**Kick-off memo: adjustable press fixture**

Garages press wheel bearings and bushes out of steering knuckles, suspension arms and hubs. These castings have no flat underside, so mechanics prop them on loose steel scraps, which tip or fly out. We will make a press fixture that holds such a part square to the ram of a 20 t workshop press.

**Use**
- Carry 20 t (196 kN), centred between the supports, without permanent bending.
- Support spots lie anywhere within 130 x 120 mm and differ in height by up to 25 mm. Level the part to 0.5 mm.
- Leave 55 mm below the part for the bearing to come out.
- About ten jobs a day, amid oil, grit and damp. Setting is by hand and ordinary spanners.

**Fit**
- The press bed is two flat bars, each 50 mm wide, up to 135 mm apart. Their outer top corners are rounded to 5 mm.
- The fixture must not slide off the bars sideways, and must go on and off without being fastened to them.
- Set up, it covers at most 300 x 240 mm.
- One person lifts it often: 9 kg at most, complete.

**Business**
- 2,000 sets a year, in batches.
- Factory cost: 80 dollars a set at most.
- The maker is a general machining shop. Its milling vises open to 150 mm, and there is no welder. One fitter puts the sets together with hand tools.

**Design reasoning**

## What 20 t does on an open bed

The worst bed has its bars 135 mm apart, with the whole load at mid-span. The bending moment is 196,000 x 135 / 4 = 6.6 million N mm. This sizes whatever bridges the bars.

An irregular casting touches four supports only by luck. If it rocks onto two, each takes 98 kN. Three supports always touch, and with the ram at their centre each takes 196 / 3 = 65.3 kN. So the fixture is a plate on the bars, with three height-adjustable pins.

## Choices weighed

| Question | Chosen | Alternative, and why it loses |
|---|---|---|
| Plate material | Aluminium 6061-T6, 44 mm, 5.0 kg | Structural steel (345 MPa yield at this thickness) with the same margin needs 37 mm and weighs 12 kg, over the limit for the whole set |
| Height setting | Screwed pins, M16 x 2 | Plain pins on spacers need a stock of loose shims to reach 0.5 mm |
| Thread size | M16 | An M12 pin with 98 mm free buckles at about 36 kN, below its share. M20 holes raise the plate's stress to 178 MPa, a margin of only 1.35 |
| Spots between holes | A movable block with its own seats | Seven holes across the plate instead of four leave 83 mm of metal and 247 MPa, above yield |
| Stops at the bars | Screwed-on strips | Milling them from the solid means cutting away 245 x 195 x 12 mm of plate |

## A plate full of holes

The base is 245 x 195 x 44 mm. Twenty M16 seats stand in a grid of 37.5 x 46 mm, and six more are staggered toward one corner. The seat centres span 150 x 138 mm.

The weakest section runs through four holes and has 195 - 4 x 16 = 131 mm of metal. Its stress is 6 x 6.6 million / (131 x 44²) = about 156 MPa, against a yield of 240 MPa. That is the customary margin of 1.5. A 40 mm plate would save 0.5 kg, but at 190 MPa its margin is only 1.26.

The seats are tapped straight into the aluminium. Inserts in all 32 seats of the set would work against the cost aim. A pin stands at least 24 mm deep, of which the chamfers at its foot and at the seat's mouth leave 21.75 mm of full thread. With about 0.7 of the thread's cylinder being metal, the shear is 65,300 / (0.7 x π x 16 x 21.75) = 85 MPa. That is about 0.6 of the alloy's shear yield. Through holes let grit fall out.

## Pins that stay straight

The pins are of 42CrMo4, hardened and tempered to a yield of about 900 MPa. The shank is 14.6 mm. Its 1 mm tip chamfer leaves a 12.6 mm flat, the smallest section, at 65,300 / 125 = 524 MPa.

A set has one pin of 115 mm, three of 150 mm and one of 155 mm. With at least 24 mm in the plate, their locked tips stand at:

| Pin | Tip above the base |
|---|---|
| Short | 63 to 91 mm |
| Medium | 98 to 126 mm |
| Long | 131 mm |

The long pin is a fixed rest, for a spot at least 5 mm above those on medium pins: its 42 mm thread locks at one height, and the other pins are set to it.

A pin can be screwed right out, and by eye nobody can tell 24 mm of depth from less. So each pin has a ring groove, 2 mm wide and 14 mm in diameter, with its upper edge 24 + 3 + 32 = 59 mm from the foot. It must never stand above the nut. Each pin also has its own nut and washer, since a loaded pin needs them in the block as much as in the base.

Slim pins buckle before they crush. Measured from the plate's face, the long pin would buckle at π² x 205,000 x 2,230 / (2 x 131)² = 66 kN, which leaves no margin. So the lock nut is made 32 mm tall and also guides the pin. Its lower 15 mm has full thread. In the upper 17 mm the thread's core is opened to 14.8 mm, and the shank sinks in there. The free length, counted from the lower edge of the ring groove, falls to 98 mm and the same formula gives 117 kN. Yielding at the groove lowers this to an estimated 98 kN, still to be tested.

The nut may pass a pin's full share into its washer. The seat between the nut's 22 mm flats and its 17.5 mm mouth is 140 mm², which gives 468 MPa, so the washers are the hardened 300 HV class. Under a 30 mm washer the aluminium sees 140 MPa.

## Reaching between the holes

The swivel block is 195 x 70 x 40 mm, with three seats at each end. One M16 bolt clamps it to any seat of the base. The bolt runs in either of two 60 mm slots, which gives 44 mm of slide, and a cross cut lets it change slots without being taken out. The block turns about the bolt.

Two stacked washers bridge the 17 mm slot. At 60 N m the bolt pulls 60 / (0.2 x 0.016) = 19 kN. At the cross cut, where part of one rim is missing, only about 125 mm² of washer bears, at 150 MPa. The full torque for such a bolt, about 210 N m, would give some 520 MPa and dent the rims. An ordinary spanner doesn't stop at 60 N m, so a wider clamp washer has to be worked out.

## Staying on the bars

A strip on each end face hangs 12 mm below the base. Below the bar's 5 mm corner radius, that leaves 7 mm of flat contact. The strips stand 245 mm apart, and the bars measure at most 235 mm outside. The strips carry no pressing force.

## Making 2,000 sets

| Piece | Material | Process, and what it asks |
|---|---|---|
| Base plate | 6061-T6, anodised | Too wide for the vises, so held by vacuum and milled from both sides. Seats start as blind holes to keep the vacuum, and are opened and tapped in a jig |
| Swivel block | 6061-T6, anodised | Milled from both sides in a vise; round slot ends |
| Side lips (2) | 6061-T6 flat bar, anodised | Sawn, drilled in a jig, tumbled; a plain section |
| Pins (5) | 42CrMo4, blackened | Cut from wire, pointed, thread rolled, grooved, then hardened and tempered. The shank is at the thread's pitch diameter |
| Lock nuts (5) | C45, blackened | Sawn from hexagon bar, turned from both ends, hardened and tempered |

Ten thousand pins a year share one thread, so rolling dies pay where turning each pin would not.

Bought parts: one M16 x 80 hexagon bolt, seven hardened M16 washers, and six M6 x 20 socket screws with washers. The clamp bolt enters the base by 80 - 40 - 6 = 34 mm.

## Putting a set together

1. Screw a lip to each end face with three screws and washers.
2. Lay the block on the base, stack two washers over a slot and fit the bolt.
3. Lay a washer on each of three seats in the base and two in the block. Run a nut onto each pin from its foot, wide core toward the tip, and screw three pins into the base.
4. Park the two spare pins in the block, 24 mm deep.

## Check against the brief

| Target | Verdict |
|---|---|
| 196 kN, centred | Met by calculation only with the load square on the tips: base 156 of 240 MPa across the section, pins 524 of 900 MPa. At a tip's edge the load adds 65,300 x 6.3 / 306 = 1,340 MPa of bending in the shank, so the tilting caps must come first. Stress peaks at the seats' edges, the nuts' narrow faces and buckling to be tested |
| Spots within 130 x 120 mm | Seats span 150 x 138 mm; whether one block, once shortened, brings pins under any three spots has to be worked out, and reach on real castings to be tested |
| 25 mm height difference | Met with all three pins over the gap between the bars: 28 mm on medium pins. Missed for some castings when a pin stands over a bar, where its foot bottoms after 44 - 24 = 20 mm, or in the block, where it does so after 40 - 24 = 16 mm. Pins must step in length by at most these amounts, with some 40 mm shorter for the block; their number has to be worked out |
| Level to 0.5 mm | Met: a quarter turn moves a pin 2 / 4 = 0.5 mm, and smaller turns can be set; the long pin is fixed and the others are set to it |
| 55 mm below the part | Met: 63 mm at the lowest tip, with the block kept from under the bearing |
| Bed bars, no fastening | Met: 5 mm of play at each side on the widest bed |
| 300 x 240 mm | Met with the block clamped at a slant across a corner: 270 x 211 mm over screw heads and block. Missed if the block is swung far out, which the edge stops named below must prevent |
| 9 kg | Met as modelled: at most 8.2 kg. Whether the added pins, nuts, washers, caps and stops stay within the last 0.8 kg is still to be checked |
| Ten jobs a day, oil and damp | The plate's fatigue at its seats has to be worked out; thread wear and finish to be tested |
| 80 dollars | Not costed. Served by rolled pins, one main thread, sawn lips and no inserts; the changes will raise it, and the full set must be priced before release |

Limits and open points, with changes due:
- The ring groove only warns: a pin can still be screwed right out. This stays open until a depth stop keeps 24 mm of it in the seat.
- The small flat tips need square contact and can mark soft castings. Tilting caps, on pins shortened to match, must centre the load; whether they bear 65.3 kN, and on what slope, has to be tested.
- A pin in the block may be loaded only over the base, and with its nut and washer. Raised stops along the base's edges must keep a shorter block wholly on it, its reach to be worked out.
- Staggered seats lie 29.7 mm from their neighbours, too close for two 30 mm washers.
- The spare pins parked in the block reach 166 and 171 mm above the base, while a pin working in the base reaches 131 mm at most. They must be taken out before a casting is laid over them.
- The nuts take a 22 mm spanner and the bolt a 24 mm one.
- On a bench the fixture stands on its lips and must not be pressed on there.

The new pin lengths, the depth stops, the tilting caps, the wider clamp washer and the shorter block with its edge stops are not in the model that follows. All hold up its release: the new pin lengths for your 25 mm, the tilting caps for your 20 t, the edge stops for your 300 x 240 mm and, with the rest, for the mechanic's safety.

design.py (build123d, millimetres) builds the pieces and their assembly, and ends with product, the parts list, where each made piece names the folder of its shop programs. Its other words: bodies: what moves as one, the first standing still; joints: a tree, each at 0 in the pose drawn; after: joints that move first; holds_by: the pair that keeps a setting, or hand, or load; stops: copies that meet at the end of a range; order: each copy with the way it comes from, and how far; show: about six seconds of the product at work; carries: the load of its use; yearly: how many are made in a year; spec: the ratings, loads, sizes and flows of such a product.

FILE: design.py
"""Universal press support block, 20 t: three screw-in pins carry the work on a press bed."""
from math import cos, radians, sin, tan

from build123d import *


# Threads
THREAD_D, PITCH = 16, 2  # M16 x 2 (ISO 261) on pins, nuts, clamp bolt and all seats
MOUTH_D = 17.5  # 90 degree countersink of every M16 hole
SCREW_D, SCREW_PITCH = 6, 1  # M6 lip screws

# Base plate
BASE_L, BASE_W, BASE_T = 245, 195, 44
CORNER, EDGE = 2, 1.5  # chamfers of upright corners and of rims, on base and block
COLUMNS, ROWS = 5, 4
STEP_X, STEP_Y = 37.5, 46
SCREW_STEP, SCREW_Z = 70, 10  # alike at both ends
SCREW_THREAD, SCREW_HOLE, SCREW_MOUTH = 16, 20, 6.5  # depths and countersink of the blind end holes

# Swivel block
BLOCK_L, BLOCK_W, BLOCK_T = 195, 70, 40
OUTER_X, INNER_X, ROW_Y = 79, 49, 19  # slots and outer seats share two rows
SLOT_L, SLOT_W, SLOT_R = 60, 17, 1  # ISO 273 fine clearance for the M16 bolt

# Side lip
LIP_H, LIP_T, LIP_R = 35, 5, 0.5
LIP_DROP = 12  # below the base, outside the bars of the press bed
LIP_HOLE = 6.6  # ISO 273 clearance for M6

# Support pins
SHORT_L, MEDIUM_L, LONG_L = 115, 150, 155  # the feet are inside the plates
SHANK_D = 14.6  # pitch diameter of M16 6g, from which the thread is rolled
TIP = 1
THREAD_L, LEAD_IN = 70, 1.5
MARK_D, MARK_W = 14, PITCH  # ring groove, one pitch wide so that it also shows in the thread
LONG_THREAD_L = 42  # the long pin is the fixed rest: it locks at one height, and the others are set to it

# Lock nut, tapped from end to end
NUT_AF, NUT_H = 22, 32  # slimmer and taller than a standard nut
GUIDE_D, GUIDE_L = 14.8, 17  # the thread's core is this wide at the top, so the pin's shank sinks in and is guided there

# Bought parts
BOLT_AF, BOLT_HEAD, BOLT_L = 24, 10, 80  # ISO 4017 M16
SCREW_HEAD_D, SCREW_HEAD, SCREW_KEY, SCREW_L = 10, 6, 5, 20  # ISO 4762 M6
WASHER_BORE, WASHER_D, WASHER_T = 17, 30, 3  # ISO 7089 M16, class 300 HV: the nut washers carry the pressing force
SMALL_BORE, SMALL_D, SMALL_T = 6.4, 12, 1.6  # ISO 7089 M6
BREAK, SOCKET_DEPTH = 0.6, 3.3

# Setting
PIN_DEPTH = 39  # each working pin is screwed so far into the base
BLOCK_ANGLE, BOLT_IN_SLOT = 65.5, -5  # the bolt stands so far from the middle of its slot
LEAST_DEPTH = 1.5 * THREAD_D  # of a working pin; the two in the block are parked at it
MARK_Z = LEAST_DEPTH + WASHER_T + NUT_H  # upper edge of the ring groove, which shows above the nut when a pin stands too high
NUT_TURNS, BOLT_TURN = (45, 50, 20, 35, 10), 15  # where their corners stand when tight

UP = (Align.CENTER, Align.CENTER, Align.MIN)
DOWN = (Align.CENTER, Align.CENTER, Align.MAX)


def seat(column, row):
    """A place on the base's grid, counted from the left and from the back."""
    return (column - (COLUMNS - 1) / 2) * STEP_X, ((ROWS - 1) / 2 - row) * STEP_Y


BASE_SEATS = [seat(c, r) for r in range(ROWS) for c in range(COLUMNS)]
BASE_SEATS += [seat(c + 0.5, r + 0.5) for r in range(ROWS - 1) for c in range(ROWS - 1 - r)]  # staggered toward one corner
BLOCK_SEATS = [(end * x, y) for end in (-1, 1) for x, y in ((OUTER_X, -ROW_Y), (OUTER_X, ROW_Y), (INNER_X, 0))]
SCREW_YS = (-SCREW_STEP, 0, SCREW_STEP)
LIP_HOLE_Z = LIP_DROP + SCREW_Z


def tapped_plate(length, width, thickness, seats):
    """A chamfered plate with M16 seats."""
    with BuildPart() as plate:
        with BuildSketch() as outline:
            Rectangle(length, width)
            chamfer(outline.vertices(), CORNER)
        extrude(amount=thickness)
        chamfer(plate.edges().filter_by(Axis.Z, reverse=True), EDGE)
        with Locations(Plane.XY.offset(thickness)), Locations(*seats):
            CounterSinkHole(THREAD_D / 2, MOUTH_D / 2, counter_sink_angle=90)
        with Locations(*seats):  # the seats run through, and are countersunk below
            Cone(MOUTH_D / 2, THREAD_D / 2, (MOUTH_D - THREAD_D) / 2, align=UP, mode=Mode.SUBTRACT)
    return plate.part


def make_base_plate():
    with BuildPart() as base:
        add(tapped_plate(BASE_L, BASE_W, BASE_T, BASE_SEATS))
        for end in (-1, 1):
            with Locations(*[Plane((end * BASE_L / 2, y, SCREW_Z), z_dir=(end, 0, 0)) for y in SCREW_YS]):
                CounterSinkHole(SCREW_D / 2, SCREW_MOUTH / 2, SCREW_THREAD, counter_sink_angle=90)
                Hole((SCREW_D - SCREW_PITCH) / 2, SCREW_HOLE)
    return base.part


def make_swivel_block():
    with BuildPart() as block:
        add(tapped_plate(BLOCK_L, BLOCK_W, BLOCK_T, BLOCK_SEATS))
        with BuildSketch() as opening:  # two slots, and a cross cut that lets the bolt pass from one to the other
            with Locations((0, -ROW_Y), (0, ROW_Y)):
                SlotOverall(SLOT_L, SLOT_W)
            Rectangle(SLOT_W, 2 * ROW_Y)
            fillet(opening.vertices().sort_by_distance((0, 0, 0))[:4], SLOT_R)
        extrude(amount=BLOCK_T, mode=Mode.SUBTRACT)
    return block.part


def make_side_lip():
    with BuildPart() as lip:
        with BuildSketch(Plane.XZ):
            RectangleRounded(LIP_T, LIP_H, LIP_R, align=(Align.MIN, Align.MIN))
        extrude(amount=BASE_W / 2, both=True)
        with Locations(*[Plane((LIP_T, y, LIP_HOLE_Z), z_dir=(1, 0, 0)) for y in SCREW_YS]):
            Hole(LIP_HOLE / 2)
    return lip.part


def support_pin(length, thread_length):
    with BuildPart() as pin:
        Cylinder(THREAD_D / 2, thread_length, align=UP)
        Cylinder(SHANK_D / 2, length, align=UP)
        chamfer(pin.edges().sort_by(Axis.Z)[0], LEAD_IN)
        chamfer(pin.edges().sort_by(Axis.Z)[-1], TIP)
        with BuildSketch(Plane.XZ):
            with Locations((MARK_D / 2, MARK_Z)):
                Rectangle(THREAD_D - MARK_D, MARK_W, align=(Align.MIN, Align.MAX))
        revolve(axis=Axis.Z, mode=Mode.SUBTRACT)
    return pin.part


def make_short_pin():
    return support_pin(SHORT_L, THREAD_L)


def make_medium_pin():
    return support_pin(MEDIUM_L, THREAD_L)


def make_long_pin():
    return support_pin(LONG_L, LONG_THREAD_L)


def hexagon(across_flats, height):
    """A hexagon with its corners chamfered at 30 degrees on both ends."""
    flat, corner = across_flats / 2, across_flats / 2 / cos(radians(30))
    drop = (corner - flat) * tan(radians(30))
    with BuildPart() as body:
        with BuildSketch():
            RegularPolygon(corner, 6)
        extrude(amount=height)
        with BuildSketch(Plane.XZ):
            Polygon((0, 0), (flat, 0), (corner, drop), (corner, height - drop), (flat, height), (0, height), align=None)
        revolve(axis=Axis.Z, mode=Mode.INTERSECT)
    return body.part


def make_lock_nut():
    with BuildPart() as nut:
        add(hexagon(NUT_AF, NUT_H))
        Hole(THREAD_D / 2)
        chamfer(nut.edges().filter_by(GeomType.CIRCLE).group_by(SortBy.RADIUS)[0], (MOUTH_D - THREAD_D) / 2)
    return nut.part


def make_clamp_bolt():
    with BuildPart() as bolt:
        add(hexagon(BOLT_AF, BOLT_HEAD))
        Cylinder(THREAD_D / 2, BOLT_L, align=DOWN)
        chamfer(bolt.edges().sort_by(Axis.Z)[0], BREAK)
    return bolt.part


def make_lip_screw():
    with BuildPart() as screw:
        Cylinder(SCREW_HEAD_D / 2, SCREW_HEAD, align=UP)
        Cylinder(SCREW_D / 2, SCREW_L, align=DOWN)
        rims = screw.edges().filter_by(GeomType.CIRCLE).sort_by(Axis.Z)
        chamfer([rims[0], rims[-1]], BREAK)
        with BuildSketch(Plane.XY.offset(SCREW_HEAD)):
            RegularPolygon(SCREW_KEY / 2, 6, major_radius=False)
        extrude(amount=-SOCKET_DEPTH, mode=Mode.SUBTRACT)
    return screw.part


def make_washer(bore, outside, thickness):
    with BuildPart() as washer:
        Cylinder(outside / 2, thickness, align=UP)
        Hole(bore / 2)
    return washer.part


# Places
BASE_TOP = LIP_DROP + BASE_T
BLOCK_TOP = BASE_TOP + BLOCK_T
PIN_SEATS = {"front": seat(0.5, 2.5), "left": seat(0, 1), "rear": seat(2, 0)}
BOLT_SEAT = seat(4, 2)
BLOCK_PLACE = Location((*BOLT_SEAT, BASE_TOP), BLOCK_ANGLE) * Location((-BOLT_IN_SLOT, ROW_Y))
SPARE_PLACE, LONG_PLACE = [BLOCK_PLACE * Location((end * OUTER_X, end * ROW_Y, BLOCK_T - LEAST_DEPTH)) for end in (-1, 1)]
WASHER_PLACES = [Location((*at, BASE_TOP)) for at in PIN_SEATS.values()]
WASHER_PLACES += [place * Location((0, 0, LEAST_DEPTH)) for place in (SPARE_PLACE, LONG_PLACE)]
LIP_PLACES = [Rotation(0, 0, turn) * Location((BASE_L / 2, 0, 0)) for turn in (0, 180)]
SCREW_PLACES = [lip * Location((LIP_T, y, LIP_HOLE_Z), (0, 90, 0)) for lip in LIP_PLACES for y in SCREW_YS]

if __name__ == "__main__":
    lip, medium_pin, nut, screw = make_side_lip(), make_medium_pin(), make_lock_nut(), make_lip_screw()
    washer, small_washer = make_washer(WASHER_BORE, WASHER_D, WASHER_T), make_washer(SMALL_BORE, SMALL_D, SMALL_T)
    assembly = Compound(children=[
        Location((0, 0, LIP_DROP)) * make_base_plate(),  # Base plate-1
        *[place * lip for place in LIP_PLACES],  # Side lip
        *[place * small_washer for place in SCREW_PLACES],  # Lip washer
        *[place * Location((0, 0, SMALL_T)) * screw for place in SCREW_PLACES],  # Lip screw
        BLOCK_PLACE * make_swivel_block(),  # Swivel block-1
        *[Location((*BOLT_SEAT, BLOCK_TOP + n * WASHER_T)) * washer for n in range(2)],  # Clamp washer
        Location((*BOLT_SEAT, BLOCK_TOP + 2 * WASHER_T), BOLT_TURN) * make_clamp_bolt(),  # Clamp bolt-1
        Location((*PIN_SEATS["front"], BASE_TOP - PIN_DEPTH)) * medium_pin,  # Medium pin-1
        Location((*PIN_SEATS["left"], BASE_TOP - PIN_DEPTH)) * make_short_pin(),  # Short pin-1
        Location((*PIN_SEATS["rear"], BASE_TOP - PIN_DEPTH)) * medium_pin,  # Medium pin-2
        SPARE_PLACE * medium_pin,  # Medium pin-3
        LONG_PLACE * make_long_pin(),  # Long pin-1
        *[place * washer for place in WASHER_PLACES],  # Nut washer
        *[place * Location((0, 0, WASHER_T), turn) * nut for place, turn in zip(WASHER_PLACES, NUT_TURNS)],  # Lock nut
    ])


def thread(length, male=False, at=(0, 0)):
    return {"male": male, "d": THREAD_D, "pitch": PITCH, "from": [*at, 0], "to": [*at, length]}


def turns(travel):
    """Degrees that move an M16 thread so far."""
    return 360 * travel / PITCH


def screw_joint(name, on, at, low, high, **more):
    return {"name": name, "type": "screw", "on": on, "moves": name, "at": list(at), "axis": [0, 0, 1], "pitch": PITCH,
            "range": [turns(low), turns(high)], **more}


# Locked tips stand 63 to 91 (short), 98 to 126 (medium) and 131 (long) above the base; they are set without load
LIFT = PIN_DEPTH - LEAST_DEPTH  # how far a pin may be raised for work
SINK = THREAD_L + GUIDE_L - NUT_H - WASHER_T - PIN_DEPTH  # and lowered, its foot then hanging between the bed bars
NUT_OFF = PIN_DEPTH + WASHER_T + NUT_H  # runs a nut off the foot of its pin
SLACK = PITCH / 4  # a quarter turn frees a nut or the bolt
SLIDE = [BOLT_IN_SLOT + end * (SLOT_L - THREAD_D) / 2 for end in (-1, 1)]
SWING = [-81.9, 28]  # until the block meets the rear pin's washer; with pins and washers taken away it turns all round
FREED = {"bolt": turns(SLACK)}
WORKING = {"front": ("Medium pin-1", "Lock nut-1", "Nut washer-1"), "left": ("Short pin-1", "Lock nut-2", "Nut washer-2"),
           "rear": ("Medium pin-2", "Lock nut-3", "Nut washer-3")}
PIN_SETS = {**WORKING, "spare": ("Medium pin-3", "Lock nut-4", "Nut washer-4"), "long": ("Long pin-1", "Lock nut-5", "Nut washer-5")}
RISES = {"front": LIFT, "left": LIFT, "rear": -10}  # a setting for uneven work
PIN = {"material": "alloy steel 42CrMo4", "finish": "blackened steel"}
ALLOY = {"material": "aluminium 6061-T6", "finish": "anodised aluminium"}
HARD_WASHER = {"bought": f"hardened washer ISO 7089 M{THREAD_D} 300 HV", "material": "steel C45", "finish": "zinc steel"}

product = {
    "name": "Universal press support block",
    "yearly": 2000,
    "pieces": {
        "Base plate": {"folder": "base_plate", **ALLOY, "threads": [thread(BASE_T, at=at) for at in BASE_SEATS]},
        "Swivel block": {"folder": "swivel_block", **ALLOY, "threads": [thread(BLOCK_T, at=at) for at in BLOCK_SEATS]},
        "Side lip": {"folder": "side_lip", **ALLOY},
        "Short pin": {"folder": "short_pin", **PIN, "threads": [thread(THREAD_L, male=True)]},
        "Medium pin": {"folder": "medium_pin", **PIN, "threads": [thread(THREAD_L, male=True)]},
        "Long pin": {"folder": "long_pin", **PIN, "threads": [thread(LONG_THREAD_L, male=True)]},
        "Lock nut": {"folder": "lock_nut", "material": "steel C45", "finish": "blackened steel", "threads": [thread(NUT_H)]},
        "Clamp bolt": {"bought": f"ISO4017 M{THREAD_D}x{BOLT_L}", "finish": "blackened steel"},
        "Clamp washer": HARD_WASHER,
        "Nut washer": HARD_WASHER,
        "Lip screw": {"bought": f"ISO4762 M{SCREW_D}x{SCREW_L}", "finish": "blackened steel"},
        "Lip washer": {"bought": f"ISO7089 M{SCREW_D}", "finish": "zinc steel"},
    },
    "bodies": {
        "base": ["Base plate-1"], "block": ["Swivel block-1", "Nut washer-4", "Nut washer-5"], "bolt": ["Clamp bolt-1"], "washers": ["Clamp washer-1", "Clamp washer-2"],
        "spare pin": ["Medium pin-3", "Lock nut-4"], "long pin": ["Long pin-1", "Lock nut-5"],
        **{f"{side} pin": [pin] for side, (pin, _, _) in WORKING.items()},
        **{f"{side} nut": [nut] for side, (_, nut, _) in WORKING.items()},
    },
    "joints": [
        *[screw_joint(f"{side} pin", "base", (*PIN_SEATS[side], BASE_TOP), -SINK, NUT_OFF + PITCH, comes_out=True,
                      holds_by=[nut, washer], after={f"{side} nut": turns(SINK)}) for side, (_, nut, washer) in WORKING.items()],
        *[screw_joint(f"{side} nut", f"{side} pin", (*at, BASE_TOP), -NUT_OFF, SINK, comes_out=True,
                      after={f"{side} pin": turns(NUT_OFF + PITCH)}) for side, at in PIN_SEATS.items()],
        screw_joint("bolt", "base", (*BOLT_SEAT, BASE_TOP), 0, BOLT_L - BLOCK_T - 2 * WASHER_T, comes_out=True),
        {"name": "swivel", "type": "hinge", "on": "base", "moves": "washers", "at": [*BOLT_SEAT, BLOCK_TOP], "axis": [0, 0, 1],
         "range": SWING, "after": FREED, "holds_by": ["Clamp bolt-1", "Clamp washer-2"]},
        {"name": "slide", "type": "slide", "on": "washers", "moves": "block", "at": [*BOLT_SEAT, BLOCK_TOP],
         "axis": [cos(radians(BLOCK_ANGLE)), sin(radians(BLOCK_ANGLE)), 0], "range": SLIDE,
         "after": FREED, "holds_by": ["Clamp washer-1", "Swivel block-1"]},
        # A parked pin comes out with its nut; for work a pin in the block stands over the base, never beyond its edge
        *[screw_joint(name, "block", place.position, 0, LEAST_DEPTH, comes_out=True)
          for name, place in (("spare pin", SPARE_PLACE), ("long pin", LONG_PLACE))],
    ],
    "stops": [
        *[{"joint": "slide", "at": end, "between": ["Swivel block-1", "Clamp bolt-1"]} for end in SLIDE],
        *[{"joint": "swivel", "at": end, "between": ["Swivel block-1", "Nut washer-3"]} for end in SWING],
    ],
    "order": [
        {"put": ["Base plate-1"]},
        {"put": ["Side lip-1"], "from": [1, 0, 0], "travel": 20},
        {"put": [f"Lip washer-{n}" for n in (1, 2, 3)], "from": [1, 0, 0], "travel": 20},
        {"put": [f"Lip screw-{n}" for n in (1, 2, 3)], "from": [1, 0, 0], "travel": 30},
        {"put": ["Side lip-2"], "from": [-1, 0, 0], "travel": 20},
        {"put": [f"Lip washer-{n}" for n in (4, 5, 6)], "from": [-1, 0, 0], "travel": 20},
        {"put": [f"Lip screw-{n}" for n in (4, 5, 6)], "from": [-1, 0, 0], "travel": 30},
        {"put": ["Swivel block-1"], "from": [0, 0, 1], "travel": 30},
        {"put": ["Clamp washer-1"], "from": [0, 0, 1], "travel": 20},
        {"put": ["Clamp washer-2"], "from": [0, 0, 1], "travel": 20},
        {"put": ["Clamp bolt-1"], "from": [0, 0, 1], "travel": 90},
        {"put": [washer for _, _, washer in PIN_SETS.values()], "from": [0, 0, 1], "travel": 60},
        *[step for side, (pin, nut, _) in PIN_SETS.items() for step in (
            {"group": side, "steps": [{"put": [pin]}, {"put": [nut], "from": [0, 0, -1], "travel": 80}]},  # the nut goes on from the foot
            {"put": [f"@{side}"], "from": [0, 0, 1], "travel": 90})],
    ],
    "show": [
        {"move": FREED, "seconds": 0.4},
        {"move": {"slide": -25}, "seconds": 0.7},
        {"move": {"slide": 15}, "seconds": 0.8},
        {"move": {"swivel": -30}, "seconds": 0.6},
        {"move": {"swivel": 12}, "seconds": 0.8},
        {"move": {"bolt": 0, **{f"{side} nut": turns(max(-rise, 0) + SLACK) for side, rise in RISES.items()}}, "seconds": 0.8},
        {"move": {f"{side} pin": turns(rise) for side, rise in RISES.items()}, "seconds": 1},
        {"move": {f"{side} nut": -turns(rise) for side, rise in RISES.items()}, "seconds": 1},
    ],
    # 20 t, a third on each of three locked pins of any length round the ram's axis.
    # At work the base's underside lies on the press bed, on bars 135 apart at most; the lips hang free and carry nothing.
    "carries": [{"on": [pin for pin, _, _ in WORKING.values()], "newtons": 196000}],
    # The bolt only keeps the block in place, and is tightened no further than the slot's rims bear
    "spec": {"grams": 8200, "loads": [{"joint": "bolt", "newton_metres": 60}]},
}
